**Two-legged servo walking robot: product brief**

**Who needs it and why**
- A university group studies gaits and wants a small biped to test its own controllers.
- We build one.

**What it must do**
- Walk forwards on flat indoor floors and turn slowly. Exact turning isn't needed.
- Stand on either foot with the other held level, 40 mm or more off the floor.
- Walk for 40 minutes on a charge.
- Let the operator cut leg power while the controller keeps running.
- Charge and take new code without being opened.
- Let one person change any servo with hand tools, without dismantling the other joints.

**Limits**
- Standing: at most 300 mm high, 180 mm wide and 150 mm deep, to fit its carrying case.
- Ready to walk: at most 1.4 kg. No payload.

**What it must work with (in the group's stock)**
- Standard servos: body 40.5 × 20.2 mm, tab holes 49.5 × 10 mm, 62 g. At 6 V they give 0.65 N m lasting and 1.96 N m stalled, and take 0.6 A in use and 2.3 A stalled.
- Disc horns, 20 mm across, with four M3 holes on a 14 mm circle.
- Battery pack: 9.6 V, 2 Ah, 116 × 51 × 14.5 mm, 220 g, with a two-pole plug.
- Charger with a 5.5 × 2.5 mm DC plug.
- Controller module: 18 × 43 mm, pin rows 15.24 mm apart, Mini-B USB.
- A later sensor head, on four M3 screws on a 14 mm circle, with 5 V and signal connections.

**Cost**
- Aim: 350 euros for bought parts and material.

**Who makes it**
- A small sheet-metal and prototype workshop.
- There is no money for moulds or press tools.
- One technician assembles it at a bench.

# The design

**How many joints**

The robot has to stand on one foot, so its weight must move sideways over that foot. It also has to hold the other foot level, 40 mm up. I start by counting the joints this takes.

With a hip pitch and an ankle roll in each leg, four servos would walk. But leaning 14° over legs 71 mm apart lifts a level foot by only 71 × sin 14° = 17 mm. A knee fixes that: a 65 mm thigh swung 70° forward, with the shin kept upright, adds about 41 mm, so the foot rises 58 mm.

A hip roll as well would make eight servos and a neater lean. It would also stack another cradle and bracket into each leg, 15 + 32.5 = 47.5 mm. The six-servo robot stands 272.5 mm high, so that one would reach 320 mm and miss the case. It would also cost two more servos. I take six: hip pitch, knee pitch and ankle roll. Turning then relies on letting a foot slip, which the brief allows.

**Standing on one foot**

Small feet would need a gait that never stops, so the feet must be large. Each is 65 × 126 mm, set 10.25 mm outward from the ankle axis, under the middle of the servo. Together they span 156.5 mm, with 26.5 mm between them.

The inner edge of a sole's rubber lies 13.5 mm from the robot's middle. I estimate the mass centre at 140 mm above the floor, 122 mm above the ankle axis. A 14° lean moves it 122 × sin 14° = 30 mm, about 16 mm inside that edge.

To start the lean, the other foot pushes off with its outer edge, which lies 42.5 mm from its ankle axis. At the 1.4 kg limit, 13.7 N × 0.0425 m = 0.58 N m, against 0.65 N m lasting and 1.96 N m stalled. That is the tightest joint, and a quick push adds to it.

The knee sees most in a 20° stride, when the body stands 65 × sin 20° = 22 mm from it: 0.3 N m. The hip has to hold up a raised leg. Shin and foot, about 0.23 kg at 61 mm, need 0.14 N m, and the thigh adds a little.

**One joint, six times**

A bracket hung on the horn alone would leave every tilting load to the servo's own bearings, which sit 17 mm apart. The worst is the robot's weight on the toe end of one sole: 13.7 N × 61 mm = 0.84 N m at the ankle, or 49 N on the upper one. I therefore run a U bracket round the servo, with a flanged 3 × 8 × 4 bearing opposite the horn. That bearing stands 44 mm from the servo's upper one, so it sees 19 N, or 33 N with the whole weight added. Its static rating is about 175 N.

The servo sits in a folded cradle, bolted by its tabs. The pivot could be a headed screw with its head inside the cradle. That screw would be trapped behind the servo, and the U would have to go on before the servo does. I use a set screw in a clinch nut, put in from outside through the U's 8 mm bore. The U then slides over a finished servo, and comes off the same way when a servo is changed.

The U's base turns 30.5 mm from the axis. That clears the cradle's short end, but the U meets the long end at about 50°. The controller therefore holds hip and ankle to 47° that way and 90° the other. The knee's U starts from the short end and has 90° each way. The gait uses 70° at the hip and 40° at the ankle, both on the free side.

**Brackets**

All the brackets are 2 mm 5052-H32 aluminium, cut flat by laser, folded to a 2 mm inside radius and anodised. They need no press tools, and repeating a few shapes serves the cost aim. Printed ABS is about 35 times less stiff, so it would need some 6.5 mm for the same bending stiffness. The inner arms of the two legs are only 15 mm apart, and the leads climb between them.

Cradle, U and L bracket share one pattern: an 8 mm hole with M3 on the horn's 14 mm circle. Two Us back to back make the 65 mm thigh. An L bracket joins the ankle's U to the knee cradle. The holes that locate servo and brackets are drilled in a jig after folding, 3.1 mm for M3 or tapped, so that the joints stay square.

**The body, and what the thighs sweep past**

The body holds the board on its back wall and the battery on its lid. At 154 × 95 × 50 mm it stays within the width of the feet. A moulded box bought in would be cheap, but I want a thicker wall over the hips and grooves under it, so box and lid are printed in ABS.

A stalled hip pulls on studs 14 mm apart: 1.96 N m / 0.014 m = 140 N at most. That wall is 4.5 mm thick, where the other side walls are 3 mm, because the load bends it across the printed layers.

With a thigh 90° forward, only 2.5 mm is left under the box. A 3 mm hip lead doesn't fit there, so each is tied into a groove 2.5 mm deep. The lead then clears the thigh by 2 mm, and its tie by about 1 mm. All six leads enter through one 16 mm hole between the hips. Each ankle lead keeps a free loop of about 80 mm for the roll.

**Power**

Six servos take 3.6 A at 6 V. A linear regulator would draw all of that from the pack, which lasts 33 minutes, and would turn 3.6 V × 3.6 A = 13 W into heat. Two step-down converters of 8 A draw about 2.4 A, good for about 50 minutes. Each feeds three servos, which peak at 6.9 A.

Each servo has its own resettable fuse. One switch feeds the servos and is the stop; the other feeds the controller. The controller stands on sockets with its USB under a slot in the top wall, and a charging socket is sunk into the lid.

**Order of assembly**

1. Press in the clinch nuts, and set the screws whose heads the servos will cover.
2. Bolt up shins, thighs and feet, with a pin through the 8 mm holes to centre shins and thighs.
3. Centre each servo, fit its horn, and screw it into its cradle.
4. From the foot up, slide each U on and screw it to the horn. Then fit set screw, shim, bearing and nut.
5. Raise each leg to the box on three studs, with washers and nuts inside.
6. Fit switches, board and leads, then the lid with its battery.

**Check against the brief**

- Height: met, 272.5 mm of the 300 allowed.
- Width and depth: met, 156.5 × 126 mm over the feet, within 180 × 150 mm.
- Mass: 1.2 kg estimated with lid and battery, to be weighed.
- Foot raised 40 mm: the geometry gives 58 mm. Balance on one foot is to be tested.
- Walking and turning: to be tested. Turning depends on how the floor grips.
- 40 minutes: about 50 by calculation, to be tested.
- Separate leg power: met. There are no brakes, so the legs can fold when it is cut.
- Charging and new code with the lid on: met. The lid's socket takes the 5.5 × 2.5 mm DC plug, and the 11.5 × 9.5 mm slot passes a Mini-B plug's 10.6 × 8.5 mm body.
- Servo change: met. The U comes off from outside and the other joints stay together; the lead's ties are cut and replaced. Hip and knee pivots face the other leg. For a knee servo that leg is swung forward; for a hip servo its own leg first comes off the box by three nuts.
- Sensor head: met for its four screws, its wires and the 5 V sensor header. The wires pass through an 8 mm hole between the screws in the top wall, since a screw-sized hole of 3.4 mm would stop a 4 mm sleeved lead like the knees'. A three-pole servo plug is just too wide for it, so the plug goes on once the lead is through. The signal connections aren't shown: controller pins still have to be assigned to that header.
- Cost: not costed, so the 350 euro aim is unproven until a priced list of parts and material is drawn up. Six servos, repeated brackets and printed plastic serve it.

Some weak spots stay open. Only software keeps a U off its cradle's long end; the cradle needs a stop there, or the contact must be worked out at the stalled 1.96 N m. At the end of the ankle's travel its lead bends to 9 or 10 mm, tighter than the 14 mm I'd like, because a longer loop would reach the other leg. Either that travel is cut back or a lead rated for the bend is chosen. If all six servos block at once, the converters overheat unless the servo fuses open, and then only their built-in thermal shutdown stops them. Before release, a test with 6.9 A drawn steadily from each converter, by resistors outside the box in place of the servos and their fuses, must show that the closed ABS box stands that heat; if it doesn't, the box needs vents. The printed hip wall's stress across its layers has to be worked out, and the wall still needs a stall test.

design.py (build123d, millimetres) builds the pieces and their assembly, and ends with product, the parts list, where each made piece names the folder of its shop programs. Its other words: bodies: what moves as one, the first standing still; joins: how the copies of a body hold; joints: a tree, each at 0 in the pose drawn; couples: gears, screws, belts and cables; cables: drawn only; order: each copy with the way it comes from, and how far; show: about six seconds of the product at work; beside: lies by the product; yearly: how many are made in a year; spec: the ratings, loads, sizes and flows of such a product; drives: what moves each axis; tools: tool points with their payload; balances: it walks, flies, swims or balances. Part 1 of 2:

FILE: design.py
"""Six-servo biped: hip pitch, knee pitch and ankle roll in each leg, under a box that holds the controller."""

import math
from collections import namedtuple

from build123d import *


# Bracket family: one sheet, one hole pattern
SHEET = 2
BEND_R = 2
BORE = 8  # middle of the pattern, and outside of the F693 idler
IDLER_SEAT = 8.02  # reamed: the idler slips in, and takes up the play in the U's width
LEAD_IN = 0.3  # under the idler's flange
M3 = 3
M3_CLEAR = 3.4
M3_CLOSE = 3.1  # drilled in a jig, where the screws also square two parts
PATTERN_R = 7  # 25T disc horn standard: four M3 on a circle of 14
STRAP = 25  # width of U and L brackets
CORNER_R = 2.5

U_WIDTH = 56
U_REACH = 32.5  # axis to the outside of the base
U_ARM_HOLE = 20  # spare hole in each arm, from the axis
U_BASE_HOLE = 21  # spare holes in the base, from its middle
L_LONG = 26.5  # outer corner to the pattern of each leg
L_SHORT = 16

# Standard-size digital servo; z = 0 under its tabs, the output on the z axis
SERVO_L, SERVO_W = 40.5, 20.2
SERVO_NOSE = 10  # output to the near end of the case
SERVO_OFFSET = SERVO_L / 2 - SERVO_NOSE  # output to the middle of the case
SERVO_FLOOR, SERVO_SEAM_LOW, SERVO_SEAM_HIGH = -27.5, -21.5, -6.5
SERVO_SHOULDER, SERVO_TOP, SERVO_COLLAR = 8, 10.5, 12
SERVO_PLATEAU = 25  # the raised top, from the output
SERVO_WALL = 1
TAB_SPAN, TAB_W, TAB_T, TAB_HOLE = 54.5, 18.5, 2.5, 4.4
TAB_PITCH = (49.5, 10)
EYELET = (M3_CLOSE, 4.3, 2.4)  # one in each tab centres the servo on its pivot's axis
GROMMET = (4, 7, 5)
SPLINE_D, SPLINE_ROOT, SPLINE_TEETH = 5.9, 5.4, 25  # 25T servo spline
RAIL_VOLTS, STALL_AMPS = 6, 2.3
SERVO_STALL, SERVO_RATED, SERVO_SPEED = 1.96, 0.65, 368  # N m and degrees a second on that rail, behind the servo's fuse

# Inside the servo
Stage = namedtuple("Stage", "module pinion wheel wheel_shift")
STAGES = [Stage(0.25, 10, 60, -0.4), Stage(0.3, 11, 49, 0.25), Stage(0.4, 11, 35, -0.4), Stage(0.4, 13, 42, -0.4)]
PINION_SHIFT, BACKLASH = 0.4, 0.04
PITCHES = [s.module * (s.pinion + s.wheel) / 2 for s in STAGES]
MIDDLE_PIN_X = -PITCHES[3]
OUTER_PIN_X = MIDDLE_PIN_X - PITCHES[2]
MOTOR_X = MIDDLE_PIN_X - PITCHES[0]
MOTOR_D, MOTOR_L, MOTOR_SHAFT = 16, 15, 1.5
GEAR_PIN, GEAR_PLAY = 1.5, 0.05
DECK_UNDER = -8
BRIDGE = (-4.2, -2.6)  # over the motor pinion, carries the outer pin
GEAR_ROOF = 7.8
OUTPUT_GEAR_W = 4.7
STOP_R, STOP_PIN, STOP_ANGLE = 6.4, 1.5, 95  # a pin on the output gear runs in a track in the cover
LOWER_BEARING, UPPER_BEARING = (5, 8, 2.5), (6, 10, 3)  # MR85, MR106
LOWER_BEARING_Z = SERVO_SEAM_HIGH - LOWER_BEARING[2]
POT_D, POT_H, POT_SHAFT = 13, 5, 2.5
POT_TOP = LOWER_BEARING_Z - 1
DRIVER_Z = SERVO_SEAM_LOW - 3.5
CASE_SCREW, CASE_SCREW_L, CASE_SCREW_SEAT = 2, 28, SERVO_FLOOR + 1.6
CASE_SCREWS = [(x - SERVO_OFFSET, y) for x in (-17.8, 17.8) for y in (-7.7, 7.7)]

# Idler: F693ZZ flanged ball bearing on an M3 stud; it and the servo's two output bearings carry a joint's tilting moment as radial loads
IDLER_W, IDLER_FLANGE, IDLER_FLANGE_T, IDLER_INNER = 4, 9.5, 0.9, 4.8
SHIM = 0.5
IDLER_GAP = SHIM + IDLER_W - IDLER_FLANGE_T - SHEET  # between cradle and U
CLINCH_D, CLINCH_H, CLINCH_HOLE, CLINCH_SHANK = 6.3, 1.5, 4.2, 0.9  # self-clinching nut M3
STUD_L, STUD_OUT = 12, 8.2

# Cradle; y runs from the outside of its back wall toward the horn
CRADLE_L, CRADLE_D = 58, 37
WALL_W, WALL_H = 41, 27
RELIEF = 2  # between ear and tongue
TONGUE_W = WALL_W - 2 * RELIEF
WING_START = 9
WING_HOLE = 4
EAR_FACE, EAR_H = 32, 24.5
AXIS_H = 15
PATTERN_Y = U_WIDTH / 2 - SHEET - IDLER_GAP  # lies in the middle plane of the U
RELIEF_Y = EAR_FACE - SHEET - BEND_R

HORN_D, HORN_T, HORN_HUB, HORN_H, HORN_SOCKET = 20, 3, 9, 5, 3.5
HORN_EDGE = 0.3
HORN_FIT = 0.05  # over the spline
HORN_FACE = U_WIDTH / 2 - SHEET + PATTERN_Y - EAR_FACE  # above the servo's tabs
SPLINE_TOP = HORN_FACE - HORN_H + HORN_SOCKET

FOOT_W, FOOT_TOE, FOOT_HEEL, FOOT_R = 65, 68, 58, 10  # toe and heel from the ankle's middle
FOOT_HOLE, FOOT_HOLE_PITCH = 16.5, 26
FOOT_HOLE_ROWS = (-49, -23, 37)
SINK_D, SINK_HEAD = 6.3, 5.5  # countersink and head of ISO 7046 M3
PAD = (112, 4, 1)  # a sole pad along each side, so that the foot bears out to its edges
PAD_INSET = 0.3

# Torso; in the box x and y run from its middle, z from its back
BOX_W, BOX_H, BOX_D = 154, 95, 50
BOX_WALL, BOX_BACK, BOX_R, BOX_EDGE_R = 3, 2.25, 3, 2
HIP_WALL = 4.5  # the bottom wall bears a stalled hip across its printed layers
BOX_BACK_Y = 29  # behind the hip axes
RIB_T, RIB_H, RIB_PITCH, RIBS_LONG, RIBS_SHORT = 1, 2, 4, 30, 16
LID_LIP = 1.5
BOSS_D, BOSS_INSET, BOSS_PILOT, BOSS_WEB = 8, 8.5, 2.4, 2
BOSSES = [(x * (BOX_W / 2 - BOSS_INSET), y * (BOX_H / 2 - BOSS_INSET)) for x in (-1, 1) for y in (-1, 1)]
LEAD_HOLE, LEAD_EASE = 16, 3.5
GROOVE_L, GROOVE_W, GROOVE_DEEP, GROOVE_ANGLE = 20, 9, 2.5, 40  # under the box, from the lead hole forward and outward: the hip leads cross the thighs in these
GROOVE_TIE, TIE_SLOT = 16, (3.2, 1.6)  # from the middle of the lead hole
PRINTED_SMALL = 0.15  # what an upright printed hole loses
USB_SLOT = (11.5, 9.5)  # passes a USB Mini-B plug's 10.6 x 8.5 body
SWITCH_HOLE, SWITCH_BEZEL, SWITCH_LIP, SWITCH_DEPTH = 20, 23, 2, 14
SWITCH_TAB, SWITCH_TAB_PITCH, FASTON = 8, 5.5, (4.8, 0.8)
SHRINK_WALL = 0.4
ROCKER_D, ROCKER_TIP, LAMP_D, LAMP_Y = 16.6, 10, 3, -5
SWITCHES = [(-31, 23), (-61.5, 23)]  # servos, controller
LID_T = 2.5
CELL_D, CELLS, BATTERY_W = 14.5, 8, 51  # AA cells side by side in shrink film
BATTERY_Y = -9  # low on the lid, clear of the servo plugs and of the hip studs' tips
LID_AT = (187, 0)  # on the floor beside the robot
PLUG = (13, 9, 27)  # Tamiya-type battery plug
PLUG_BACK = (PLUG[0] - 2, PLUG[1] - 2, 15)  # the body of the battery's half
SADDLE_AT, SADDLE_L, SADDLE_H, SADDLE_TUNNEL = (-5, 29), 10, 3.5, (3.5, 1.5)  # that half is tied to the lid
JACK_AT, JACK_BOSS, JACK_RECESS, JACK_PANEL = (-42, 29), 21, 2.25, 2.5  # charging socket, sunk in the lid
JACK_NECK, JACK_FLATS, JACK_L, JACK_FLANGE, JACK_FLANGE_H = 12, 11, 14, 13.8, 2  # panel socket for a DC plug 5.5 x 2.5
JACK_MOUTH, JACK_DEEP, JACK_PIN, JACK_NUT, JACK_NUT_H = 6.3, 10, 2.45, 14, 4.3
JACK_TAG, JACK_TAG_PITCH = (2.2, 0.4, 4.5), 4

BOARD_W, BOARD_H, BOARD_T, BOARD_R, BOARD_HOLE = 80, 63, 1.6, 1, 3.2
BOARD_AT = (23.5, 10)
BOARD_HOLES = [(x * 36.5, y * 28) for x in (-1, 1) for y in (-1, 1)]  # each 3.5 in from the board's edges
SPACER = 3
BOARD_Z = BOX_BACK + SPACER
GRID = 2.54
PIN, PIN_HOLE, WIRE_HOLE = 0.64, 1, 1.25
CONTACT_W, CONTACT_GRIP = 1.4, 0.04  # spring contacts are drawn as tight square holes
HEADER_BASE, HEADER_PIN, SOCKET_H = 2.5, 6, 8.5
NANO_W, NANO_L, NANO_T, NANO_PINS, USB_H = 18, 43, 1.6, 15, 4  # Arduino Nano, parts toward the board
NANO_LIFT = SOCKET_H + HEADER_BASE
NANO_AT = (7 * GRID, 1.5 * GRID)
NANO_ROWS = 6 * GRID
SERVO_HEADER = (1.5 * GRID, 3.5 * GRID, 3, 11)  # middle, columns, rows
SENSOR_HEADER = (12 * GRID, 2 * GRID, 2, 8)
SERVO_ROWS = (6, 5, 4, 3, 1, 0)  # the header row of each joint
SERVO_PLUG_H = 14
POWER_LEFT, POWER_TOP, RAIL_LEFT, RAIL_TOP, COPPER_TOP, COPPER_RIGHT = -15, -17.6, -2, -6, 23.2, 35  # edges of the circuit's copper
SPARE_COLUMNS, SPARE_ROWS, SCREW_ROOM = 29, 24, 4.6  # plated holes for what comes later
WIRE_PADS = {"logic": (12 * GRID, -5.5 * GRID), "ground": (13 * GRID, -7 * GRID), "servos": (13 * GRID, -8.5 * GRID)}

NUT_AF, NUT_H = 5.5, 2.4
WASHER = (3.2, 7, 0.5)  # ISO 7089
TIE_W, TIE_T = 2.5, 1
LEAD_D, HIP_LEAD_D, WIRE_D = 4, 3, 1.8  # in braid; in shrink tube; 0.75 mm2
LOOP_R, LOOP_REACH = 14, 21

# Skeleton
LEG_X = 35.5
ANKLE_Y = L_SHORT - AXIS_H - SHEET
ANKLE_Z = PAD[2] + SHEET + AXIS_H
SHIN_Z = ANKLE_Z + U_REACH
KNEE_Z = SHIN_Z + L_LONG + 2 * SERVO_OFFSET
THIGH_Z = KNEE_Z + U_REACH
HIP_Z = THIGH_Z + U_REACH
BOX_Z = HIP_Z + AXIS_H
HIP_BOLTS = [(s * (LEG_X + x), y) for s in (1, -1) for x, y in ((0, -PATTERN_R), (0, PATTERN_R), (PATTERN_R, 0))]

ON_FLOOR = (Align.CENTER, Align.CENTER, Align.MIN)
HANGING = (Align.CENTER, Align.CENTER, Align.MAX)


def ring_of_four(x=0, y=0):
    return [(x + PATTERN_R, y), (x, y + PATTERN_R), (x - PATTERN_R, y), (x, y - PATTERN_R)]


def pattern(x=0, y=0, middle=BORE, small=M3_CLOSE):
    """The family's hole pattern, as (x, y, diameter)."""
    return [(x, y, middle), *[(*p, small) for p in ring_of_four(x, y)]]


WING_HOLES = [(x * TAB_PITCH[0] / 2, PATTERN_Y - y) for x in (-1, 1) for y in (0, TAB_PITCH[1])]
CRADLE_PATTERNS = [(x * SERVO_OFFSET, PATTERN_Y) for x in (-1, 1)]
STUD_HOLES = [p for place in CRADLE_PATTERNS for p in ring_of_four(*place)]  # tapped: screws whose heads the servo covers stand in them as studs
CRADLE_BASE_HOLES = [*[hole for place in [*CRADLE_PATTERNS, (0, PATTERN_Y - SERVO_OFFSET)] for hole in pattern(*place, small=M3)], *[(*p, WING_HOLE) for p in WING_HOLES]]
PIVOT_HOLES = [(x * SERVO_OFFSET, AXIS_H) for x in (-1, 1)]
CRADLE_WALL_HOLES = [hole for place in PIVOT_HOLES for hole in pattern(*place, CLINCH_HOLE, M3_CLEAR)]  # either middle hole takes the clinch nut
CRADLE_EAR_HOLES = [(x * TAB_PITCH[0] / 2, AXIS_H + z * TAB_PITCH[1] / 2, M3_CLOSE) for x in (-1, 1) for z in (-1, 1)]
U_BASE_HOLES = [*pattern(), (-U_BASE_HOLE, 0, M3_CLEAR), (U_BASE_HOLE, 0, M3_CLEAR)]
U_ARM_HOLES = [*pattern(0, U_REACH, IDLER_SEAT), (0, U_REACH - U_ARM_HOLE, M3_CLEAR)]
FOOT_HOLES = [(x * FOOT_HOLE_PITCH / 2, y, FOOT_HOLE) for x in (-1, 1) for y in FOOT_HOLE_ROWS]
FOOT_SCREWS = [(x, PATTERN_Y - y) for x, y in WING_HOLES]


def circles(holes, plane=Plane.XY):
    with BuildSketch(plane) as sketch:
        for x, y, d in holes:
            with Locations((x, y)):
                Circle(d / 2)
    return sketch.sketch


def folded(plane, *corners):
    """The section of a bent strip whose outside runs through the corners, turning left."""
    with BuildSketch(plane) as sketch:
        with BuildLine():
            outside = FilletPolyline(*corners, radius=BEND_R + SHEET)
            offset(outside, SHEET, side=Side.LEFT, kind=Kind.INTERSECTION)
        make_face()
    return sketch.sketch


def strap_end(plane, reach):
    """What is cut from a strap to round it about its pattern."""
    with BuildSketch(plane) as sketch:
        with Locations((0, reach)):
            Rectangle(2 * STRAP, STRAP, align=(Align.CENTER, Align.MIN))
            Circle(STRAP / 2, mode=Mode.SUBTRACT)
    return sketch.sketch


def spline(fit=0):
    """The corners of the 25T serration."""
    step = 2 * math.pi / SPLINE_TEETH
    tooth = ((SPLINE_ROOT, -0.4), (SPLINE_D, -0.1), (SPLINE_D, 0.1), (SPLINE_ROOT, 0.4))
    return [((d + fit) / 2 * math.cos(step * (k + f)), (d + fit) / 2 * math.sin(step * (k + f))) for k in range(SPLINE_TEETH) for d, f in tooth]


# Brackets


def make_cradle():
    ear_w = (CRADLE_L - WALL_W) / 2
    with BuildPart() as cradle:
        extrude(folded(Plane.YZ, (0, WALL_H), (0, 0), (RELIEF_Y, 0)), WALL_W / 2, both=True)  # base and back wall
        for x in (-CRADLE_L / 2, WALL_W / 2):  # wings and ears
            extrude(folded(Plane.YZ.offset(x), (WING_START, 0), (EAR_FACE, 0), (EAR_FACE, EAR_H)), ear_w, dir=(1, 0, 0))
        with Locations((0, RELIEF_Y, 0)):
            Box(TONGUE_W, CRADLE_D - RELIEF_Y, SHEET, align=(Align.CENTER, Align.MIN, Align.MIN))
        across, upright = cradle.edges().filter_by(Axis.Y), cradle.edges().filter_by(Axis.Z)
        tips = across.filter_by_position(Axis.Z, EAR_H, WALL_H)
        wings = [e for e in upright.filter_by_position(Axis.Y, WING_START, WING_START) if abs(e.center().X) > WALL_W / 2 + 1]
        fillet([*tips, *wings, *upright.group_by(Axis.Y)[-1]], CORNER_R)
        extrude(circles([(x * (TONGUE_W + RELIEF) / 2, RELIEF_Y, RELIEF) for x in (-1, 1)]), SHEET, mode=Mode.SUBTRACT)
        extrude(circles(CRADLE_BASE_HOLES), SHEET, mode=Mode.SUBTRACT)
        extrude(circles(CRADLE_WALL_HOLES, Plane.XZ), -SHEET, mode=Mode.SUBTRACT)
        extrude(circles(CRADLE_EAR_HOLES, Plane.XZ.offset(-EAR_FACE)), SHEET, mode=Mode.SUBTRACT)
    return cradle.part


def make_u_bracket():
    x, top = U_WIDTH / 2, U_REACH + STRAP / 2
    with BuildPart() as bracket:
        extrude(folded(Plane.XZ, (-x, top), (-x, 0), (x, 0), (x, top)), STRAP / 2, both=True)
        extrude(strap_end(Plane.YZ, U_REACH), x, both=True, mode=Mode.SUBTRACT)
        extrude(circles(U_ARM_HOLES, Plane.YZ), x, both=True, mode=Mode.SUBTRACT)
        with Locations(*[Plane((side * x, 0, U_REACH), z_dir=(-side, 0, 0)) for side in (-1, 1)]):
            Cone(IDLER_SEAT / 2 + LEAD_IN, IDLER_SEAT / 2, LEAD_IN, align=ON_FLOOR, mode=Mode.SUBTRACT)  # leads the idler in
        extrude(circles(U_BASE_HOLES), SHEET, mode=Mode.SUBTRACT)
    return bracket.part


def make_l_bracket():
    with BuildPart() as bracket:
        extrude(folded(Plane.YZ, (0, L_LONG + STRAP / 2), (0, 0), (L_SHORT + STRAP / 2, 0)), STRAP / 2, both=True)
        extrude(strap_end(Plane.XY, L_SHORT), SHEET, mode=Mode.SUBTRACT)
        extrude(strap_end(Plane.XZ, L_LONG), -SHEET, mode=Mode.SUBTRACT)
        extrude(circles(pattern(0, L_SHORT)), SHEET, mode=Mode.SUBTRACT)
        extrude(circles(pattern(0, L_LONG), Plane.XZ), -SHEET, mode=Mode.SUBTRACT)
    return bracket.part


def make_foot_plate():
    with BuildPart() as foot:
        with BuildSketch():
            with Locations((0, (FOOT_HEEL - FOOT_TOE) / 2)):
                RectangleRounded(FOOT_W, FOOT_TOE + FOOT_HEEL, FOOT_R)
        extrude(amount=SHEET)
        extrude(circles(FOOT_HOLES), SHEET, mode=Mode.SUBTRACT)
        with Locations(*[Location((x, y, 0), (180, 0, 0)) for x, y in FOOT_SCREWS]):
            CounterSinkHole(M3_CLEAR / 2, SINK_D / 2, counter_sink_angle=90)
    return foot.part


def make_sole_pad():
    with BuildPart() as pad:
        with BuildSketch():
            SlotOverall(*PAD[:2], rotation=90)
        extrude(amount=PAD[2])
    return pad.part


# Torso


WALLS = {1: BOX_WALL, -1: HIP_WALL}


def wall_plane(side, x, z):
    """On the inside of the top (1) or bottom (-1) wall, facing into the box."""
    return Plane((x, side * (BOX_H / 2 - WALLS[side]), z), x_dir=(1, 0, 0), z_dir=(0, -side, 0))


GROOVES = [wall_plane(-1, 0, BOX_BACK_Y).location * Rot(0, 0, side * GROOVE_ANGLE - 90) for side in (1, -1)]  # x runs along each, z into the box
WALL_HOLES = [  # wall, x, z, diameter
    *[(-1, x, BOX_BACK_Y - y, M3_CLOSE) for x, y in HIP_BOLTS],
    (-1, 0, BOX_BACK_Y, LEAD_HOLE),
    *[(1, *hole) for hole in pattern(0, BOX_D / 2, small=M3_CLEAR)],  # for a head, later, its lead through the middle
]
RIB_CLEARINGS = [(-1, -LEG_X, BOX_BACK_Y, 23), (-1, LEG_X, BOX_BACK_Y, 23), (-1, 0, BOX_BACK_Y, LEAD_HOLE + 1), (1, 0, BOX_D / 2, 22)]  # ribs are cut back round the holes


def make_box():
    inner_w, inner_h, seat = BOX_W - 2 * BOX_WALL, BOX_H - 2 * BOX_WALL, BOX_D - LID_LIP
    with BuildPart() as box:
        with BuildSketch():
            RectangleRounded(BOX_W, BOX_H, BOX_R)
        extrude(amount=BOX_D)
        fillet(box.edges().group_by(Axis.Z)[0], BOX_EDGE_R)
        with Locations((0, 0, BOX_BACK)):
            Box(inner_w, inner_h, BOX_D, align=ON_FLOOR, mode=Mode.SUBTRACT)
        with BuildSketch(Plane.XY.offset(BOX_BACK)):  # card ribs and lid bosses
            for side, wall in WALLS.items():
                with Locations((0, side * (BOX_H / 2 - wall / 2))):
                    Rectangle(RIBS_LONG * RIB_PITCH, wall)
                with Locations((0, side * (BOX_H / 2 - wall - RIB_H / 2))), GridLocations(RIB_PITCH, 1, RIBS_LONG, 1):
                    Rectangle(RIB_T, RIB_H)
            with GridLocations(inner_w - RIB_H, RIB_PITCH, 2, RIBS_SHORT):
                Rectangle(RIB_H, RIB_T)
            with Locations(*BOSSES):
                Circle(BOSS_D / 2)
            for x, y in BOSSES:  # webs tie each boss to both walls
                with Locations((x, math.copysign(inner_h / 2 - RIB_H / 2, y)), (math.copysign(inner_w / 2 - RIB_H / 2, x), y)):
                    Rectangle(BOSS_WEB, BOSS_WEB)
        extrude(amount=seat - BOX_BACK)
        with Locations(*[(x, y, seat) for x, y in BOSSES]):
            Hole(BOSS_PILOT / 2, 14)
        for side, x, z, d in WALL_HOLES:
            with Locations(wall_plane(side, x, z)):
                Cylinder(d / 2, WALLS[side], align=HANGING, mode=Mode.SUBTRACT)
        with Locations(wall_plane(-1, 0, BOX_BACK_Y).offset(-HIP_WALL)):
            Cone(LEAD_HOLE / 2 + LEAD_EASE, LEAD_HOLE / 2, LEAD_EASE, align=ON_FLOOR, mode=Mode.SUBTRACT)  # eased where the leads bend and slide
        for groove in GROOVES:
            with BuildSketch(groove * Pos(GROOVE_L / 2, 0, -HIP_WALL)):
                SlotCenterToCenter(GROOVE_L, GROOVE_W)
            extrude(amount=GROOVE_DEEP, taper=45, mode=Mode.SUBTRACT)
            with Locations(groove * Pos(GROOVE_TIE, 0)):
                with GridLocations(1, HIP_LEAD_D + TIE_SLOT[1], 1, 2):
                    Box(*TIE_SLOT, HIP_WALL, align=HANGING, mode=Mode.SUBTRACT)
                Cone(3.6, 3.6 + RIB_H + 0.2, RIB_H + 0.2, align=ON_FLOOR, mode=Mode.SUBTRACT)  # ribs are cut back round the tie
        for side, x, z, d in RIB_CLEARINGS:
            with Locations(wall_plane(side, x, z)):
                Cone(d / 2, d / 2 + RIB_H + 0.2, RIB_H + 0.2, align=ON_FLOOR, mode=Mode.SUBTRACT)
        usb = wall_plane(1, BOARD_AT[0] + NANO_AT[0], BOARD_Z + BOARD_T + NANO_LIFT - USB_H / 2)
        with Locations(usb):
            Box(*USB_SLOT, BOX_WALL, align=HANGING, mode=Mode.SUBTRACT)
        with BuildSketch(usb):
            Rectangle(USB_SLOT[0], USB_SLOT[1] + 2)
        extrude(amount=RIB_H + 0.2, taper=-45, mode=Mode.SUBTRACT)
        with Locations((0, 0, BOX_BACK)):
            with Locations(*SWITCHES):
                Hole((SWITCH_HOLE + PRINTED_SMALL) / 2, BOX_BACK)
            with Locations(BOARD_AT), Locations(*BOARD_HOLES):
                Cylinder(M3_CLEAR / 2, BOX_BACK, align=HANGING, mode=Mode.SUBTRACT)
        Cylinder(2.25, 0.4, align=ON_FLOOR, mode=Mode.SUBTRACT)  # dimple in the middle of the back
    return box.part


def jack_neck(plane, play=0):
    """Two flats keep the charging socket from turning."""
    with BuildSketch(plane) as sketch:
        Circle((JACK_NECK + play) / 2)
        Rectangle(2 * JACK_NECK, JACK_FLATS + play, mode=Mode.INTERSECT)
    return sketch.sketch


def make_lid():
    """Outside on z = 0; a lip pilots it in the box, a fence locates the battery, a saddle takes its plug and a boss the charging socket"""
    lip_w, lip_h = BOX_W - 2 * BOX_WALL - 0.6, BOX_H - 2 * BOX_WALL - 0.6
    fence_w, fence_h = CELLS * CELL_D + 1.5, BATTERY_W + 1.5
    with BuildPart() as lid:
        with BuildSketch():
            RectangleRounded(BOX_W, BOX_H, BOX_R)
        extrude(amount=LID_T)
        chamfer(lid.edges().group_by(Axis.Z)[0], 0.5)
        with BuildSketch(Plane.XY.offset(LID_T)):
            RectangleRounded(lip_w, lip_h, 2)
            Rectangle(lip_w - 4, lip_h - 4, mode=Mode.SUBTRACT)
            with Locations(*BOSSES):
                Circle(BOSS_D / 2 + 0.5)
        extrude(amount=LID_LIP)
        chamfer(lid.faces().sort_by(Axis.Z)[-1].outer_wire().edges(), 0.5)
        with BuildSketch(Plane.XY.offset(LID_T)):
            with Locations((0, BATTERY_Y)):
                RectangleRounded(fence_w + 4, fence_h + 4, 2)
                Rectangle(fence_w, fence_h, mode=Mode.SUBTRACT)
        extrude(amount=4)
        with Locations((*SADDLE_AT, LID_T)):
            Box(SADDLE_L, PLUG_BACK[0], SADDLE_H, align=ON_FLOOR)
            Box(SADDLE_TUNNEL[0], PLUG_BACK[0], SADDLE_TUNNEL[1], align=ON_FLOOR, mode=Mode.SUBTRACT)
        with Locations(JACK_AT):
            Cylinder(JACK_BOSS / 2, JACK_RECESS + JACK_PANEL, align=ON_FLOOR)
            Cylinder(JACK_FLANGE / 2 + 0.3, JACK_RECESS, align=ON_FLOOR, mode=Mode.SUBTRACT)
        extrude(jack_neck(Plane(Pos(JACK_AT)), 0.4), JACK_RECESS + JACK_PANEL, mode=Mode.SUBTRACT)
        with Locations(*BOSSES):
            Hole(M3_CLEAR / 2)
    return lid.part


def header_pins(x, y, columns, rows):
    """Row by row from the bottom, left to right."""
    return [(x + (i - (columns - 1) / 2) * GRID, y + (j - (rows - 1) / 2) * GRID) for j in range(rows) for i in range(columns)]


NANO_PIN_PLACES = [(side * NANO_ROWS / 2, -side * (k - NANO_PINS // 2) * GRID) for side in (-1, 1) for k in range(NANO_PINS)]  # pins 1 to 30
SPARE_HOLES = [(x, y) for x, y in header_pins(0, 0, SPARE_COLUMNS, SPARE_ROWS)
               if (any(x < left - 1 and y > low + 1 for left, low in ((POWER_LEFT, -BOARD_H), (RAIL_LEFT, POWER_TOP), (0, RAIL_TOP))) or y > COPPER_TOP + 1 or x > COPPER_RIGHT and y > RAIL_TOP - GRID)
               and all(math.dist((x, y), hole) > SCREW_ROOM for hole in BOARD_HOLES)]


def make_main_board():
    pins = [*header_pins(*SERVO_HEADER), *header_pins(*SENSOR_HEADER), *[(NANO_AT[0] + x, NANO_AT[1] + y) for x, y in NANO_PIN_PLACES], *SPARE_HOLES]
    with BuildPart() as board:
        with BuildSketch():
            RectangleRounded(BOARD_W, BOARD_H, BOARD_R)
        extrude(amount=BOARD_T)
        extrude(circles([*[(*p, BOARD_HOLE) for p in BOARD_HOLES], *[(*p, PIN_HOLE) for p in pins], *[(*p, WIRE_HOLE) for p in WIRE_PADS.values()]]), BOARD_T, mode=Mode.SUBTRACT)
    return board.part


# The servo, bought as one unit


def servo_outline(z, inset=0):
    """The case at height z; with an inset, the room inside it between the screw posts."""
    with BuildSketch(Plane.XY.offset(z)) as sketch:
        with Locations((-SERVO_OFFSET, 0)):
            RectangleRounded(SERVO_L - 2 * inset, SERVO_W - 2 * inset, 1.2)
        if inset:
            with Locations(*CASE_SCREWS):
                Circle(1.7, mode=Mode.SUBTRACT)
    return sketch.sketch.faces().sort_by(SortBy.AREA)[-1]


def case_screw_holes(z):
    return circles([(*p, CASE_SCREW) for p in CASE_SCREWS], Plane.XY.offset(z))


def make_servo_gear_cover():
    with BuildPart() as cover:
        extrude(servo_outline(SERVO_SEAM_HIGH), SERVO_SHOULDER - SERVO_SEAM_HIGH)
        with BuildSketch(Plane.XY.offset(SERVO_SHOULDER)):
            Circle(SERVO_NOSE - 0.5)
            Rectangle(SERVO_PLATEAU, 2 * SERVO_NOSE - 1, align=(Align.MAX, Align.CENTER))
        extrude(amount=SERVO_TOP - SERVO_SHOULDER)
        chamfer(cover.edges().group_by(Axis.Z)[-1], 0.6)
        with Locations((0, 0, SERVO_TOP)):
            Cone(7, 6, SERVO_COLLAR - SERVO_TOP, align=ON_FLOOR)
        with BuildSketch():  # mounting tabs, their holes open to the ends
            with Locations((-SERVO_OFFSET, 0)):
                RectangleRounded(TAB_SPAN, TAB_W, 2)
                with GridLocations(*TAB_PITCH, 2, 2):
                    Circle(TAB_HOLE / 2, mode=Mode.SUBTRACT)
                with GridLocations(TAB_SPAN, TAB_PITCH[1], 2, 2):
                    Rectangle(TAB_SPAN - TAB_PITCH[0], 2, mode=Mode.SUBTRACT)
        extrude(amount=TAB_T)
        with BuildSketch(Plane.XZ):  # gussets
            with Locations((-SERVO_OFFSET, TAB_T)):
                Trapezoid(TAB_SPAN - 1, 2.4, 20, align=(Align.CENTER, Align.MIN))
        extrude(amount=0.75, both=True)
        extrude(servo_outline(SERVO_SEAM_HIGH, SERVO_WALL), SERVO_SHOULDER - SERVO_WALL * 2 - SERVO_SEAM_HIGH, mode=Mode.SUBTRACT)
        with BuildSketch(Plane.XY.offset(GEAR_ROOF)):
            SlotCenterPoint((MIDDLE_PIN_X, 0), (MIDDLE_PIN_X - 5, 0), 16)
        extrude(amount=-3, mode=Mode.SUBTRACT)
        with BuildSketch(Plane.XY.offset(GEAR_ROOF)):
            with BuildLine(mode=Mode.PRIVATE):
                track = CenterArc((0, 0), STOP_R, -STOP_ANGLE, 2 * STOP_ANGLE)
            SlotArc(track, STOP_PIN + 0.3)
        extrude(amount=-3, mode=Mode.SUBTRACT)
        with Locations((0, 0, GEAR_ROOF + UPPER_BEARING[2])):
            Cylinder(UPPER_BEARING[1] / 2, 6, align=HANGING, mode=Mode.SUBTRACT)
        Hole(UPPER_BEARING[0] / 2 + 0.3)
        extrude(circles([(x, 0, GEAR_PIN) for x in (MIDDLE_PIN_X, OUTER_PIN_X)], Plane.XY.offset(GEAR_ROOF)), 1.5, mode=Mode.SUBTRACT)
        extrude(case_screw_holes(SERVO_SEAM_HIGH), 11, mode=Mode.SUBTRACT)
    return cover.part


def make_servo_middle_case():
    height = SERVO_SEAM_HIGH - SERVO_SEAM_LOW
    with BuildPart() as case:
        extrude(servo_outline(SERVO_SEAM_LOW), height)
        extrude(servo_outline(SERVO_SEAM_LOW, SERVO_WALL), height, mode=Mode.SUBTRACT)
        extrude(case_screw_holes(SERVO_SEAM_LOW), height, mode=Mode.SUBTRACT)
        with Locations((SERVO_NOSE, 0, SERVO_SEAM_LOW)):
            Box(*GROMMET, mode=Mode.SUBTRACT)
    return case.part


def make_servo_bottom_cover():
    height = SERVO_SEAM_LOW - SERVO_FLOOR
    with BuildPart() as cover:
        extrude(servo_outline(SERVO_FLOOR), height)
        chamfer(cover.edges().group_by(Axis.Z)[0], 1)
        extrude(servo_outline(SERVO_FLOOR + SERVO_WALL * 1.5, SERVO_WALL), height, mode=Mode.SUBTRACT)
        with Locations(*[Location((x, y, SERVO_FLOOR), (180, 0, 0)) for x, y in CASE_SCREWS]):
            CounterBoreHole(CASE_SCREW / 2, 1.65, CASE_SCREW_SEAT - SERVO_FLOOR)
        with Locations((SERVO_NOSE, 0, SERVO_SEAM_LOW)):
            Box(*GROMMET, mode=Mode.SUBTRACT)
    return cover.part


def make_servo_grommet():
    with BuildPart() as grommet:
        with Locations((SERVO_NOSE - SERVO_WALL, 0, SERVO_SEAM_LOW)):
            Box(*GROMMET, align=(Align.MIN, Align.CENTER, Align.CENTER))
        chamfer(grommet.edges().group_by(Axis.X)[-1], 0.4)
    return grommet.part


def make_servo_deck():
    """Carries motor, potentiometer, lower bearing and gear pins"""
    with BuildPart() as deck:
        extrude(servo_outline(DECK_UNDER, SERVO_WALL), SERVO_SEAM_HIGH - DECK_UNDER)
        with Locations((0, 0, POT_TOP)):
            Cylinder(POT_D / 2, DECK_UNDER - POT_TOP, align=ON_FLOOR)
        with Locations((OUTER_PIN_X, 0, SERVO_SEAM_HIGH)):
            Cylinder(3.5, BRIDGE[1] - SERVO_SEAM_HIGH, align=ON_FLOOR)
        with BuildSketch(Plane.XY.offset(SERVO_SEAM_HIGH)):  # room for the first stage
            with Locations((MIDDLE_PIN_X, 0)):
                Circle(8)
            with Locations((MOTOR_X, 0)):
                Circle(1.9)
        extrude(amount=BRIDGE[0] - SERVO_SEAM_HIGH, mode=Mode.SUBTRACT)
        extrude(circles([(MOTOR_X, 0, 3.8), (MIDDLE_PIN_X, 0, GEAR_PIN)], Plane.XY.offset(DECK_UNDER)), SERVO_SEAM_HIGH - DECK_UNDER, mode=Mode.SUBTRACT)
        with Locations((OUTER_PIN_X, 0, BRIDGE[1])):
            Cylinder(GEAR_PIN / 2, 1.2, align=HANGING, mode=Mode.SUBTRACT)
        with Locations((0, 0, SERVO_SEAM_HIGH)):
            CounterBoreHole(POT_SHAFT, LOWER_BEARING[1] / 2, LOWER_BEARING[2])
    return deck.part


def make_servo_motor():
    with BuildPart() as motor:
        with Locations((MOTOR_X, 0, DECK_UNDER)):
            Cylinder(MOTOR_D / 2, MOTOR_L, align=HANGING)
            chamfer(motor.edges().filter_by(GeomType.CIRCLE), 0.5)
            Hole(MOTOR_SHAFT / 2 + GEAR_PLAY / 2, MOTOR_L - 1)
        with Locations((MOTOR_X, 0, DECK_UNDER - 2)):
            Cylinder(5, MOTOR_L - 5, align=HANGING, mode=Mode.SUBTRACT)  # between the magnets
        with Locations((MOTOR_X, 0, DECK_UNDER - MOTOR_L)), GridLocations(1, 10, 1, 2):
            Box(1.5, 0.4, DECK_UNDER - MOTOR_L - DRIVER_Z - 0.8, align=HANGING)  # tags, soldered to the driver
    return motor.part


def teeth(stage, wheel, x, z, toward):
    """Involute spur teeth. A wheel has a tooth, a pinion a gap, toward its mate at +x (1) or -x (-1)."""
    count, shift = (stage.wheel, stage.wheel_shift) if wheel else (stage.pinion, PINION_SHIFT)
    pitch, pressure = stage.module * count / 2, math.radians(20)
    base, tip, root = pitch * math.cos(pressure), pitch + stage.module * (0.9 + shift), pitch - stage.module * (1.25 - shift)
    start = max(base, root)
    half = (stage.module * (math.pi / 2 + 2 * shift * math.tan(pressure)) - BACKLASH) / (2 * pitch) + math.tan(pressure) - pressure

    def flank(r, middle, side):
        roll = math.acos(min(base / r, 1))
        angle = middle + side * (half - math.tan(roll) + roll)
        return Vector(x + r * math.cos(angle), r * math.sin(angle), z)

    step, edges = 2 * math.pi / count, []
    for k in range(count):
        middle = step * (k + (0 if wheel else 0.5)) + (toward < 0) * math.pi
        for side in (-1, 1):
            edges.append(Edge.make_three_point_arc(*[flank(r, middle, side) for r in (start, (start + tip) / 2, tip)]))
            if root < start:
                edges.append(Edge.make_line(flank(root, middle, side), flank(start, middle, side)))
        edges.append(Edge.make_line(flank(tip, middle, -1), flank(tip, middle, 1)))
        edges.append(Edge.make_line(flank(root, middle, 1), flank(root, middle + step, -1)))
    return Face(Wire.combine(edges)[0])


def make_servo_rotor():
    """Armature, shaft and motor pinion"""
    low = SERVO_SEAM_HIGH + 0.1
    with BuildPart() as rotor:
        extrude(teeth(STAGES[0], False, MOTOR_X, low, 1), BRIDGE[0] - 0.2 - low, dir=(0, 0, 1))
        with Locations((MOTOR_X, 0, low)):
            Cylinder(MOTOR_SHAFT / 2, low - DECK_UNDER + MOTOR_L - 1.1, align=HANGING)
        with Locations((MOTOR_X, 0, DECK_UNDER - 2.1)):
            Cylinder(4.7, MOTOR_L - 5.2, align=HANGING)
    return rotor.part


def compound_gear(stage, x, toward, ends, wheel, pinion):
    """The wheel of one stage and the pinion of the next, on a hub that turns on its pin"""
    with BuildPart() as gear:
        with Locations((x, 0, ends[0])):
            Cylinder(1.3, ends[1] - ends[0], align=ON_FLOOR)
        extrude(teeth(STAGES[stage], True, x, wheel[0], toward[0]), wheel[1] - wheel[0], dir=(0, 0, 1))
        extrude(teeth(STAGES[stage + 1], False, x, pinion[0], toward[1]), pinion[1] - pinion[0], dir=(0, 0, 1))
        with Locations((x, 0, 0)):
            Hole((GEAR_PIN + GEAR_PLAY) / 2)
    return gear.part


def make_servo_first_gear():
    return compound_gear(0, MIDDLE_PIN_X, (-1, -1), ends=(SERVO_SEAM_HIGH + GEAR_PLAY, -0.5), wheel=(-6, -4.6), pinion=(-4.6, -0.5))


def make_servo_second_gear():
    return compound_gear(1, OUTER_PIN_X, (1, 1), ends=(BRIDGE[1] + GEAR_PLAY, GEAR_ROOF - GEAR_PLAY), wheel=(-2.3, -0.7), pinion=(-0.7, 7.6))


def make_servo_third_gear():
    return compound_gear(2, MIDDLE_PIN_X, (-1, 1), ends=(GEAR_PLAY - 0.5, GEAR_ROOF - GEAR_PLAY), wheel=(5, 7.5), pinion=(-0.3, 5))


def make_servo_output():
    """Output gear with its spline above and the potentiometer's spindle below."""
    low, high = (bearing[0] / 2 - GEAR_PLAY / 5 for bearing in (LOWER_BEARING, UPPER_BEARING))
    with BuildPart() as output:
        with BuildSketch(Plane.XZ):
            Polygon((0, POT_TOP - 3), (POT_SHAFT / 2, POT_TOP - 3), (POT_SHAFT / 2, LOWER_BEARING_Z), (low, LOWER_BEARING_Z), (low, SERVO_SEAM_HIGH + GEAR_PLAY), (3, SERVO_SEAM_HIGH + GEAR_PLAY),
                    (3, 0), (3.3, 0), (3.3, GEAR_ROOF - GEAR_PLAY), (high, GEAR_ROOF - GEAR_PLAY), (high, SERVO_COLLAR + 0.5), (0, SERVO_COLLAR + 0.5), align=None)
        revolve(axis=Axis.Z)
        extrude(teeth(STAGES[3], True, 0, 0, -1), OUTPUT_GEAR_W, dir=(0, 0, 1))
        with Locations((STOP_R, 0, OUTPUT_GEAR_W)):
            Cylinder(STOP_PIN / 2, GEAR_ROOF - OUTPUT_GEAR_W - 0.3, align=ON_FLOOR)
        with BuildSketch(Plane.XY.offset(SERVO_COLLAR + 0.5)):
            Polygon(*spline(), align=None)
        extrude(amount=SPLINE_TOP - SERVO_COLLAR - 0.5)
        with Locations((0, 0, SPLINE_TOP)):
            Hole(M3 / 2, 6.5)
    return output.part


def make_servo_potentiometer():
    """5 kilohm, on three legs that reach the driver"""
    with BuildPart() as pot:
        with Locations((0, 0, POT_TOP)):
            Cylinder(POT_D / 2, POT_H, align=HANGING)
            Hole((POT_SHAFT + GEAR_PLAY) / 2, 3.2)
        with Locations((-4.5, 0, POT_TOP - POT_H)), GridLocations(1, GRID, 1, 3):
            Cylinder(0.5, POT_TOP - POT_H - DRIVER_Z - 0.8, align=HANGING)
    return pot.part


def make_servo_driver():
    """Position controller and H-bridge"""
    with BuildPart() as driver:
        extrude(servo_outline(DRIVER_Z, SERVO_WALL), 0.8)
        with Locations((0, 0, DRIVER_Z + 0.8)):
            with Locations((2, -4.5), (2, 4.5), (-8.5, 0)):
                Box(5, 4, 1.5, align=ON_FLOOR)
    return driver.part


def ring(bore, outside, width):
    with BuildPart() as part:
        Cylinder(outside / 2, width, align=ON_FLOOR)
        Hole(bore / 2)
    return part.part


def gear_pin(low):
    """From its seat in the deck to its seat in the cover"""
    with BuildPart() as pin:
        with Locations((0, 0, low)):
            Cylinder(GEAR_PIN / 2, GEAR_ROOF + 1.5 - low, align=ON_FLOOR)
    return pin.part


# Other bought parts


def screw(d, length, head_d, head_h, socket=None):
    """A pan head with a cross recess, or a button head with a hexagon socket."""
    side = 0.25 if socket else 0.45 * head_h
    with BuildPart() as part:
        with BuildSketch(Plane.XZ):
            with BuildLine():
                Polyline((0.25 * head_d, head_h), (0, head_h), (0, -length), (d / 2 - 0.3, -length), (d / 2, 0.3 - length), (d / 2, 0), (head_d / 2, 0), (head_d / 2, side))
                RadiusArc((head_d / 2, side), (0.25 * head_d, head_h), -0.4 * head_d)
            make_face()
        revolve(axis=Axis.Z)
        with BuildSketch(Plane.XY.offset(head_h)):
            if socket:
                RegularPolygon(socket / 2, 6, major_radius=False)
            else:
                Rectangle(0.55 * head_d, 0.13 * head_d)
                Rectangle(0.13 * head_d, 0.55 * head_d)
        extrude(amount=-0.6 * head_h, mode=Mode.SUBTRACT)
    return part.part


def pan_screw(length):
    return screw(M3, length, 5.6, 2.4)


def button_screw(length):
    return screw(M3, length, 5.7, 1.65, socket=2)


def make_foot_screw():
    """ISO 7046 M3x8, the top of its head on z = 0."""
    with BuildPart() as part:
        Cylinder(M3 / 2, 8, align=HANGING)
        Cone(M3 / 2, SINK_D / 2, (SINK_D - M3) / 2, align=HANGING)
        Cylinder(SINK_HEAD / 2, 8, align=HANGING, mode=Mode.INTERSECT)
        with BuildSketch():
            Rectangle(3, 0.7)
            Rectangle(0.7, 3)
        extrude(amount=-1, mode=Mode.SUBTRACT)
    return part.part


def make_nut():
    with BuildPart() as nut:
        with BuildSketch():
            RegularPolygon(NUT_AF / 2, 6, major_radius=False)
        extrude(amount=NUT_H)
        with BuildSketch(Plane.XZ):
            Polygon((M3 / 2, 0), (2.7, 0), (3.3, 0.35), (3.3, NUT_H - 0.35), (2.7, NUT_H), (M3 / 2, NUT_H), align=None)
        revolve(axis=Axis.Z, mode=Mode.INTERSECT)
    return nut.part


def make_clinch_nut():
    """Its body on z = 0, its shank down in the sheet."""
    with BuildPart() as nut:
        Cylinder(CLINCH_D / 2, CLINCH_H, align=ON_FLOOR)
        Cylinder(CLINCH_HOLE / 2, CLINCH_SHANK, align=HANGING)
        Hole(M3 / 2)
    return nut.part


def make_pivot_screw():
    """ISO 4026 M3, its socket end on z = 0."""
    with BuildPart() as part:
        Cylinder(M3 / 2, STUD_L, align=HANGING)
        chamfer(part.edges().group_by(Axis.Z)[0], 0.35)
        with BuildSketch():
            RegularPolygon(0.75, 6, major_radius=False)
        extrude(amount=-2, mode=Mode.SUBTRACT)
    return part.part


def make_horn():
    """Standard 25T disc horn: face on z = 0, hub toward +z."""
    with BuildPart() as horn:
        Cylinder(HORN_D / 2, HORN_T, align=ON_FLOOR)
        Cylinder(HORN_HUB / 2, HORN_H, align=ON_FLOOR)
        rims = horn.edges().filter_by(GeomType.CIRCLE)
        chamfer([*rims.group_by(SortBy.RADIUS)[-1], *rims.group_by(Axis.Z)[-1]], HORN_EDGE)
        with BuildSketch(Plane.XY.offset(HORN_H)):
            Polygon(*spline(HORN_FIT), align=None)
        extrude(amount=-HORN_SOCKET, mode=Mode.SUBTRACT)
        with Locations((0, 0, HORN_H)):
            Cone(SPLINE_ROOT / 2, SPLINE_ROOT / 2 + 0.5, 0.5, align=HANGING, mode=Mode.SUBTRACT)  # lead-in
        Hole(M3_CLEAR / 2)
        with Locations(*ring_of_four()):
            Hole(M3 / 2)
    return horn.part


def make_idler_outer_ring():
    """With its shields; the flange is at the top."""
    with BuildPart() as outer:
        Cylinder(BORE / 2, IDLER_W, align=ON_FLOOR)
        chamfer(outer.edges().group_by(Axis.Z)[0], 0.3)
        with Locations((0, 0, IDLER_W)):
            Cylinder(IDLER_FLANGE / 2, IDLER_FLANGE_T, align=HANGING)
        with Locations((0, 0, 0), (0, 0, IDLER_W)):
            Cylinder(3.4, 0.6, mode=Mode.SUBTRACT)
        Hole(IDLER_INNER / 2 + 0.03)
    return outer.part


def make_switch_body():
    """The panel's outside on z = 0."""
    r = SWITCH_HOLE / 2 - 0.1
    with BuildPart() as body:
        Cylinder(SWITCH_BEZEL / 2, SWITCH_LIP, align=ON_FLOOR)
        fillet(body.edges().group_by(Axis.Z)[-1], 1.5)
        Cylinder(r, SWITCH_DEPTH, align=HANGING)
        with BuildSketch(Plane.YZ):  # sprung catches behind the panel
            Polygon((-r - 0.6, -BOX_BACK), (-r + 1, 3 - SWITCH_DEPTH), (r - 1, 3 - SWITCH_DEPTH), (r + 0.6, -BOX_BACK), align=None)
        extrude(amount=2, both=True)
        Sphere(ROCKER_D / 2 + 0.2, mode=Mode.SUBTRACT)
        with Locations((0, 0, -SWITCH_DEPTH)), GridLocations(1, SWITCH_TAB_PITCH, 1, 3):
            Box(*FASTON, SWITCH_TAB, align=HANGING)
    return body.part


def make_tab_sleeve():
    """Shrink tube over a switch's tab and its soldered wire."""
    with BuildPart() as sleeve:
        with BuildSketch():
            RectangleRounded(FASTON[0] + 2 * SHRINK_WALL, FASTON[1] + 2 * SHRINK_WALL, SHRINK_WALL)
            Rectangle(FASTON[0], FASTON[1] - CONTACT_GRIP, mode=Mode.SUBTRACT)
        extrude(amount=-SWITCH_TAB)
    return sleeve.part


def make_switch_rocker():
    r = ROCKER_D / 2
    with BuildPart() as rocker:
        with Locations(Rot(ROCKER_TIP, 0, 0)):
            Sphere(r)
            with Locations((0, 0, -r / 2)):
                Box(2 * r, 2 * r, r, align=HANGING, mode=Mode.SUBTRACT)
            with Locations(Location((0, 0, 24 + SWITCH_LIP), (0, 90, 0))):
                Cylinder(24, 2 * r, mode=Mode.SUBTRACT)  # hollow for the finger
            with Locations((0, LAMP_Y, 1)):
                Cylinder(LAMP_D / 2, r, align=ON_FLOOR, mode=Mode.SUBTRACT)
    return rocker.part


def make_lamp():
    with BuildPart() as lamp:
        with Locations(Rot(ROCKER_TIP, 0, 0)), Locations((0, LAMP_Y, 1)):
            Cylinder(LAMP_D / 2, 2, align=ON_FLOOR)
    return lamp.part


def make_controller():
    """Arduino Nano on its pins, the main board's top on z = 0."""
    with BuildPart() as nano:
        with Locations((0, 0, NANO_LIFT)):
            Box(NANO_W, NANO_L, NANO_T, align=ON_FLOOR)
        extrude(circles([(*p, PIN_HOLE) for p in [*NANO_PIN_PLACES, *header_pins(0, -6.5 * GRID, 3, 2)]], Plane.XY.offset(NANO_LIFT)), NANO_T, mode=Mode.SUBTRACT)
    return nano.part


def pin_strip(low, height, cavity):
    """The plastic of one row of the controller's pins or sockets."""
    with BuildPart() as strip:
        with Locations((0, 0, low)):
            Box(GRID, NANO_PINS * GRID, height, align=ON_FLOOR)
            with GridLocations(1, GRID, 1, NANO_PINS):
                Box(cavity, cavity, height, align=ON_FLOOR, mode=Mode.SUBTRACT)
    return strip.part


def make_controller_pins():
    with BuildPart() as pins:
        with Locations((0, 0, SOCKET_H - HEADER_PIN)), GridLocations(1, GRID, 1, NANO_PINS):
            Box(PIN, PIN, HEADER_PIN + HEADER_BASE + NANO_T + 0.8, align=ON_FLOOR)
    return pins.part


def make_socket_contacts():
    """The sockets let the controller be pulled out, and lift its USB socket clear of the main board"""
    with BuildPart() as contacts:
        with GridLocations(1, GRID, 1, NANO_PINS):
            Box(CONTACT_W, CONTACT_W, SOCKET_H, align=ON_FLOOR)
            Box(PIN, PIN, BOARD_T + 1, align=HANGING)
            with Locations((0, 0, SOCKET_H)):
                Box(PIN - CONTACT_GRIP, PIN, HEADER_PIN + 0.5, align=HANGING, mode=Mode.SUBTRACT)
    return contacts.part


def chip(width, length, height, legs=0):
    with BuildPart() as part:
        Box(width, length, height, align=ON_FLOOR)
        if legs:
            with GridLocations(1, length / legs, 1, legs):
                Box(width + 2.2, 0.45, 0.6, align=ON_FLOOR)
    return part.part


def make_usb_socket():
    """Mini-B, under the controller's top end."""
    with BuildPart() as socket:
        Box(7.7, 9, USB_H, align=HANGING)
        with Locations((0, 1, -0.4)):
            Box(6.9, 7, 3.2, align=HANGING, mode=Mode.SUBTRACT)
    return socket.part


def header(columns, rows):
    """2.54 mm pin header, its brass pins drawn in one with their plastic bar"""
    with BuildPart() as part:
        Box(columns * GRID - 0.1, rows * GRID, HEADER_BASE, align=ON_FLOOR)
        with Locations((0, 0, -BOARD_T - 1)), GridLocations(GRID, GRID, columns, rows):
            Box(PIN, PIN, BOARD_T + 1 + HEADER_BASE + HEADER_PIN, align=ON_FLOOR)
    return part.part


def make_servo_plug():
    """JR servo plug: ground, supply, signal."""
    with BuildPart() as plug:
        Box(7.8, 2.5, SERVO_PLUG_H, align=ON_FLOOR)
        chamfer(plug.edges().filter_by(Axis.Z).group_by(Axis.Y)[0], 0.5)
        with GridLocations(GRID, 1, 3, 1):
            Box(PIN - CONTACT_GRIP, PIN, HEADER_PIN + 1, align=ON_FLOOR, mode=Mode.SUBTRACT)
    return plug.part


def make_supply_plug():
    """The robot's half of the battery connector; its wires enter at z = 0."""
    w, t, length = PLUG
    with BuildPart() as plug:
        Box(w - 2, t - 2, length, align=ON_FLOOR)
        with Locations((0, 0, length)):
            Box(w + 1, t + 1, 14, align=HANGING)
        fillet(plug.edges().filter_by(Axis.Z), 1)
        with Locations((0, t / 2 + 0.5, length - 4)):
            Box(3, 3, 3)  # catch
        with Locations((0, 0, length)):
            with Locations((-3, 0)):
                Box(5.4, 5.4, 10, align=HANGING, mode=Mode.SUBTRACT)  # square is plus, round is minus
            with Locations((3, 0)):
                Hole(2.7, 10)
    return plug.part


def make_battery_plug():
    """The battery's half, its wires at z = 0"""
    with BuildPart() as plug:
        Box(*PLUG_BACK, align=ON_FLOOR)
        with Locations((0, 0, PLUG_BACK[2])):
            with Locations((-3, 0)):
                Box(5, 5, 9.5, align=ON_FLOOR)
            with Locations((3, 0)):
                Cylinder(2.5, 9.5, align=ON_FLOOR)
    return plug.part

def make_charging_socket():
    """Its flange seats on z = 0; its metal is drawn in one with its body"""
    with BuildPart() as socket:
        extrude(jack_neck(Plane.XY), -JACK_L)
        Cylinder(JACK_FLANGE / 2, JACK_FLANGE_H, align=ON_FLOOR)
        chamfer(socket.edges().group_by(Axis.Z)[-1], 0.5)
        with Locations((0, 0, JACK_FLANGE_H)):
            Cylinder(JACK_MOUTH / 2, JACK_DEEP, align=HANGING, mode=Mode.SUBTRACT)
        with Locations((0, 0, JACK_FLANGE_H - JACK_DEEP)):
            Cylinder(JACK_PIN / 2, JACK_DEEP - 1, align=ON_FLOOR)
        with Locations((0, 0, -JACK_L)), GridLocations(1, 2 * JACK_TAG_PITCH, 1, 2):
            Box(*JACK_TAG, align=HANGING)  # tags of pin and sleeve
    return socket.part


def make_charging_nut():
    with BuildPart() as nut:
        with BuildSketch(Plane.XY.offset(-JACK_PANEL)):
            RegularPolygon(JACK_NUT / 2, 6, major_radius=False)
            Circle(JACK_NECK / 2, mode=Mode.SUBTRACT)
        extrude(amount=-JACK_NUT_H)
    return nut.part


def make_battery():
    with BuildPart() as battery:
        with BuildSketch(Plane.XZ):
            with Locations((0, CELL_D / 2)):
                with GridLocations(CELL_D, 1, CELLS, 1):
                    Circle(CELL_D / 2 - 0.05)
                Rectangle((CELLS - 1) * CELL_D, CELL_D - 2)
            Rectangle((CELLS - 1) * CELL_D, 2, align=(Align.CENTER, Align.MIN))
        extrude(amount=BATTERY_W / 2, both=True)
    return battery.part


def cable_tie(length, inside=2 * SHEET + 0.1):
    """A closed loop from x = 0 to its head at the +x end."""
    with BuildPart() as tie:
        with BuildSketch():
            with Locations((length / 2, 0)):
                RectangleRounded(length + 2 * TIE_T, inside + 2 * TIE_T, TIE_T + 0.2)
                Rectangle(length, inside, mode=Mode.SUBTRACT)
        extrude(amount=TIE_W / 2, both=True)
        with Locations((length, 0, 0)):
            Box(3.6, 5, 4.7, align=(Align.MIN, Align.CENTER, Align.CENTER))
    return tie.part


# Where things stand


def frame(origin, x, z):
    return Plane(origin, x_dir=x, z_dir=z).location


FLIP = Rot(180, 0, 0)


class Axle:
    """One joint: a servo in its cradle on one link, and a U bracket on the other."""

    def __init__(self, name, parent, child, servo_on, at, horn, opening, tail, reach, swing):
        self.name, self.parent, self.child, self.servo_on, self.swing = name, parent, child, servo_on, swing
        self.u_on = child if servo_on == parent else parent
        self.at, self.horn, self.opening, self.tail, self.reach = map(Vector, (at, horn, opening, tail, reach))
        wall = self.at - self.horn * PATTERN_Y
        self.cradle = frame(wall + self.tail * SERVO_OFFSET - self.opening * AXIS_H, self.horn.cross(self.opening), self.opening)
        self.servo = frame(wall + self.horn * EAR_FACE, -self.tail, self.horn)
        self.u = frame(self.at + self.reach * U_REACH, self.horn, -self.reach)
        self.pivot = frame(wall, self.tail, -self.horn)  # on the outside of the back wall, facing away from it


SIDES = {"left": 1, "right": -1}
FREE_SWING, TAIL_SWING = 90, 47  # the servo's own travel; toward the servo's long end the U meets the cradle at 50
UP, DOWN, FRONT, BACK = (0, 0, 1), (0, 0, -1), (0, -1, 0), (0, 1, 0)
HIPS = [Axle(f"{n} hip", "torso", f"{n} thigh", "torso", (s * LEG_X, 0, HIP_Z), (s, 0, 0), DOWN, BACK, DOWN, (-FREE_SWING, TAIL_SWING)) for n, s in SIDES.items()]
KNEES = [Axle(f"{n} knee", f"{n} thigh", f"{n} shin", f"{n} shin", (s * LEG_X, 0, KNEE_Z), (s, 0, 0), BACK, DOWN, UP, (-FREE_SWING, FREE_SWING)) for n, s in SIDES.items()]
ANKLES = [Axle(f"{n} ankle", f"{n} shin", f"{n} foot", f"{n} foot", (s * LEG_X, ANKLE_Y, ANKLE_Z), FRONT, UP, (s, 0, 0), UP, tuple(sorted((-s * FREE_SWING, s * TAIL_SWING)))) for n, s in SIDES.items()]
AXLES = HIPS + KNEES + ANKLES

BOX = frame((0, BOX_BACK_Y, BOX_Z + BOX_H / 2), (1, 0, 0), FRONT)
BOARD = BOX * Pos(*BOARD_AT, BOARD_Z)
BOARD_TOP = BOARD * Pos(0, 0, BOARD_T)
NANO = BOARD_TOP * Pos(*NANO_AT)
NANO_ROW_PLACES = [NANO * Pos(x * NANO_ROWS / 2, 0) for x in (-1, 1)]
NANO_TOP = NANO * Pos(0, 0, NANO_LIFT + NANO_T)
SWITCH_PLACES = [BOX * Pos(*p) * Rot(0, 180, 0) for p in SWITCHES]
SERVO_PLUGS = [BOARD_TOP * Pos(*header_pins(*SERVO_HEADER)[3 * row + 1], HEADER_BASE) for row in SERVO_ROWS]
SUPPLY_PLUG = Pos(-50, -30, BOX_Z - 3) * Rot(0, 138, 0) * Rot(0, 0, 200)
LID = Pos(*LID_AT) * Rot(0, 0, 90)
BATTERY = LID * Pos(0, BATTERY_Y, LID_T)
SADDLE = LID * Pos(*SADDLE_AT, LID_T)
BATTERY_PLUG = SADDLE * Pos(-PLUG_BACK[2] / 2, 0, SADDLE_H + PLUG_BACK[1] / 2) * Rot(0, 90, 0) * Rot(0, 0, 90)
PLUG_TIE = SADDLE * frame((0, 0, SADDLE_TUNNEL[1] - 0.05), UP, (1, 0, 0))
JACK = LID * Pos(*JACK_AT, JACK_RECESS) * FLIP
FEET = [Pos(s * (LEG_X + SERVO_OFFSET), ANKLE_Y, PAD[2]) for s in SIDES.values()]
L_PLACES = [Pos(s * LEG_X, ANKLE_Y - L_SHORT, SHIN_Z) for s in SIDES.values()]
PAD_PLACES = [foot * Pos(x * ((FOOT_W - PAD[1]) / 2 - PAD_INSET), (FOOT_HEEL - FOOT_TOE) / 2, -PAD[2]) for foot in FEET for x in (-1, 1)]
HIP_TIE = HIP_WALL - GROOVE_DEEP + HIP_LEAD_D + 0.1
HIP_TIES = [BOX * groove * frame((GROOVE_TIE, 0, 0.05 - HIP_TIE), UP, (1, 0, 0)) for groove in GROOVES]
SHIN_TIE_X = PATTERN_R + 0.8  # where the strap passes its hole
SHIN_TIE = STRAP / 2 - SHIN_TIE_X + LEAD_D + 0.1
KNEE_TIES = [frame((s * (LEG_X - PATTERN_Y + SHEET + 0.05), PATTERN_R + SHEET + 1, KNEE_Z - 2 * SERVO_OFFSET), (-s, 0, 0), UP) for s in SIDES.values()]
SHIN_TIES = [frame((s * (LEG_X - SHIN_TIE_X), ANKLE_Y, SHIN_Z), (-s, 0, 0), BACK) for s in SIDES.values()]

# Each bolt stands where its head bears, its shank through the given grip
TAB_BOLTS = [a.servo * Pos(x * TAB_PITCH[0] / 2 - SERVO_OFFSET, y * TAB_PITCH[1] / 2, TAB_T) for a in AXLES for x in (-1, 1) for y in (-1, 1)]
BOX_BOLTS = [Pos(x, y, BOX_Z - SHEET) * FLIP for x, y in HIP_BOLTS]
THIGH_BOLTS = [Pos(s * LEG_X + x, 0, THIGH_Z - SHEET) * FLIP for s in SIDES.values() for x in (-PATTERN_R, PATTERN_R)]
KNEE_BOLTS = [place * Pos(0, 2 * SHEET, L_LONG + z) * Rot(-90, 0, 0) for place in L_PLACES for z in (-PATTERN_R, PATTERN_R)]
SHIN_BOLTS = [place * Pos(0, L_SHORT + y, -SHEET) * FLIP for place in L_PLACES for y in (-PATTERN_R, PATTERN_R)]
FOOT_BOLTS = [foot * Pos(x, y) * FLIP for foot in FEET for x, y in FOOT_SCREWS]
BOARD_BOLTS = [BOARD * Pos(x, y, -BOARD_Z) * FLIP for x, y in BOARD_HOLES]


def nuts(bolts, grip):
    return [place * Pos(0, 0, -grip) * FLIP for place in bolts]


if __name__ == "__main__":
    cradle, u_bracket, l_bracket, foot_plate, sole_pad, horn = make_cradle(), make_u_bracket(), make_l_bracket(), make_foot_plate(), make_sole_pad(), make_horn()
    gear_cover, middle_case, bottom_cover, grommet, deck = make_servo_gear_cover(), make_servo_middle_case(), make_servo_bottom_cover(), make_servo_grommet(), make_servo_deck()
    motor, rotor, potentiometer, driver, output = make_servo_motor(), make_servo_rotor(), make_servo_potentiometer(), make_servo_driver(), make_servo_output()
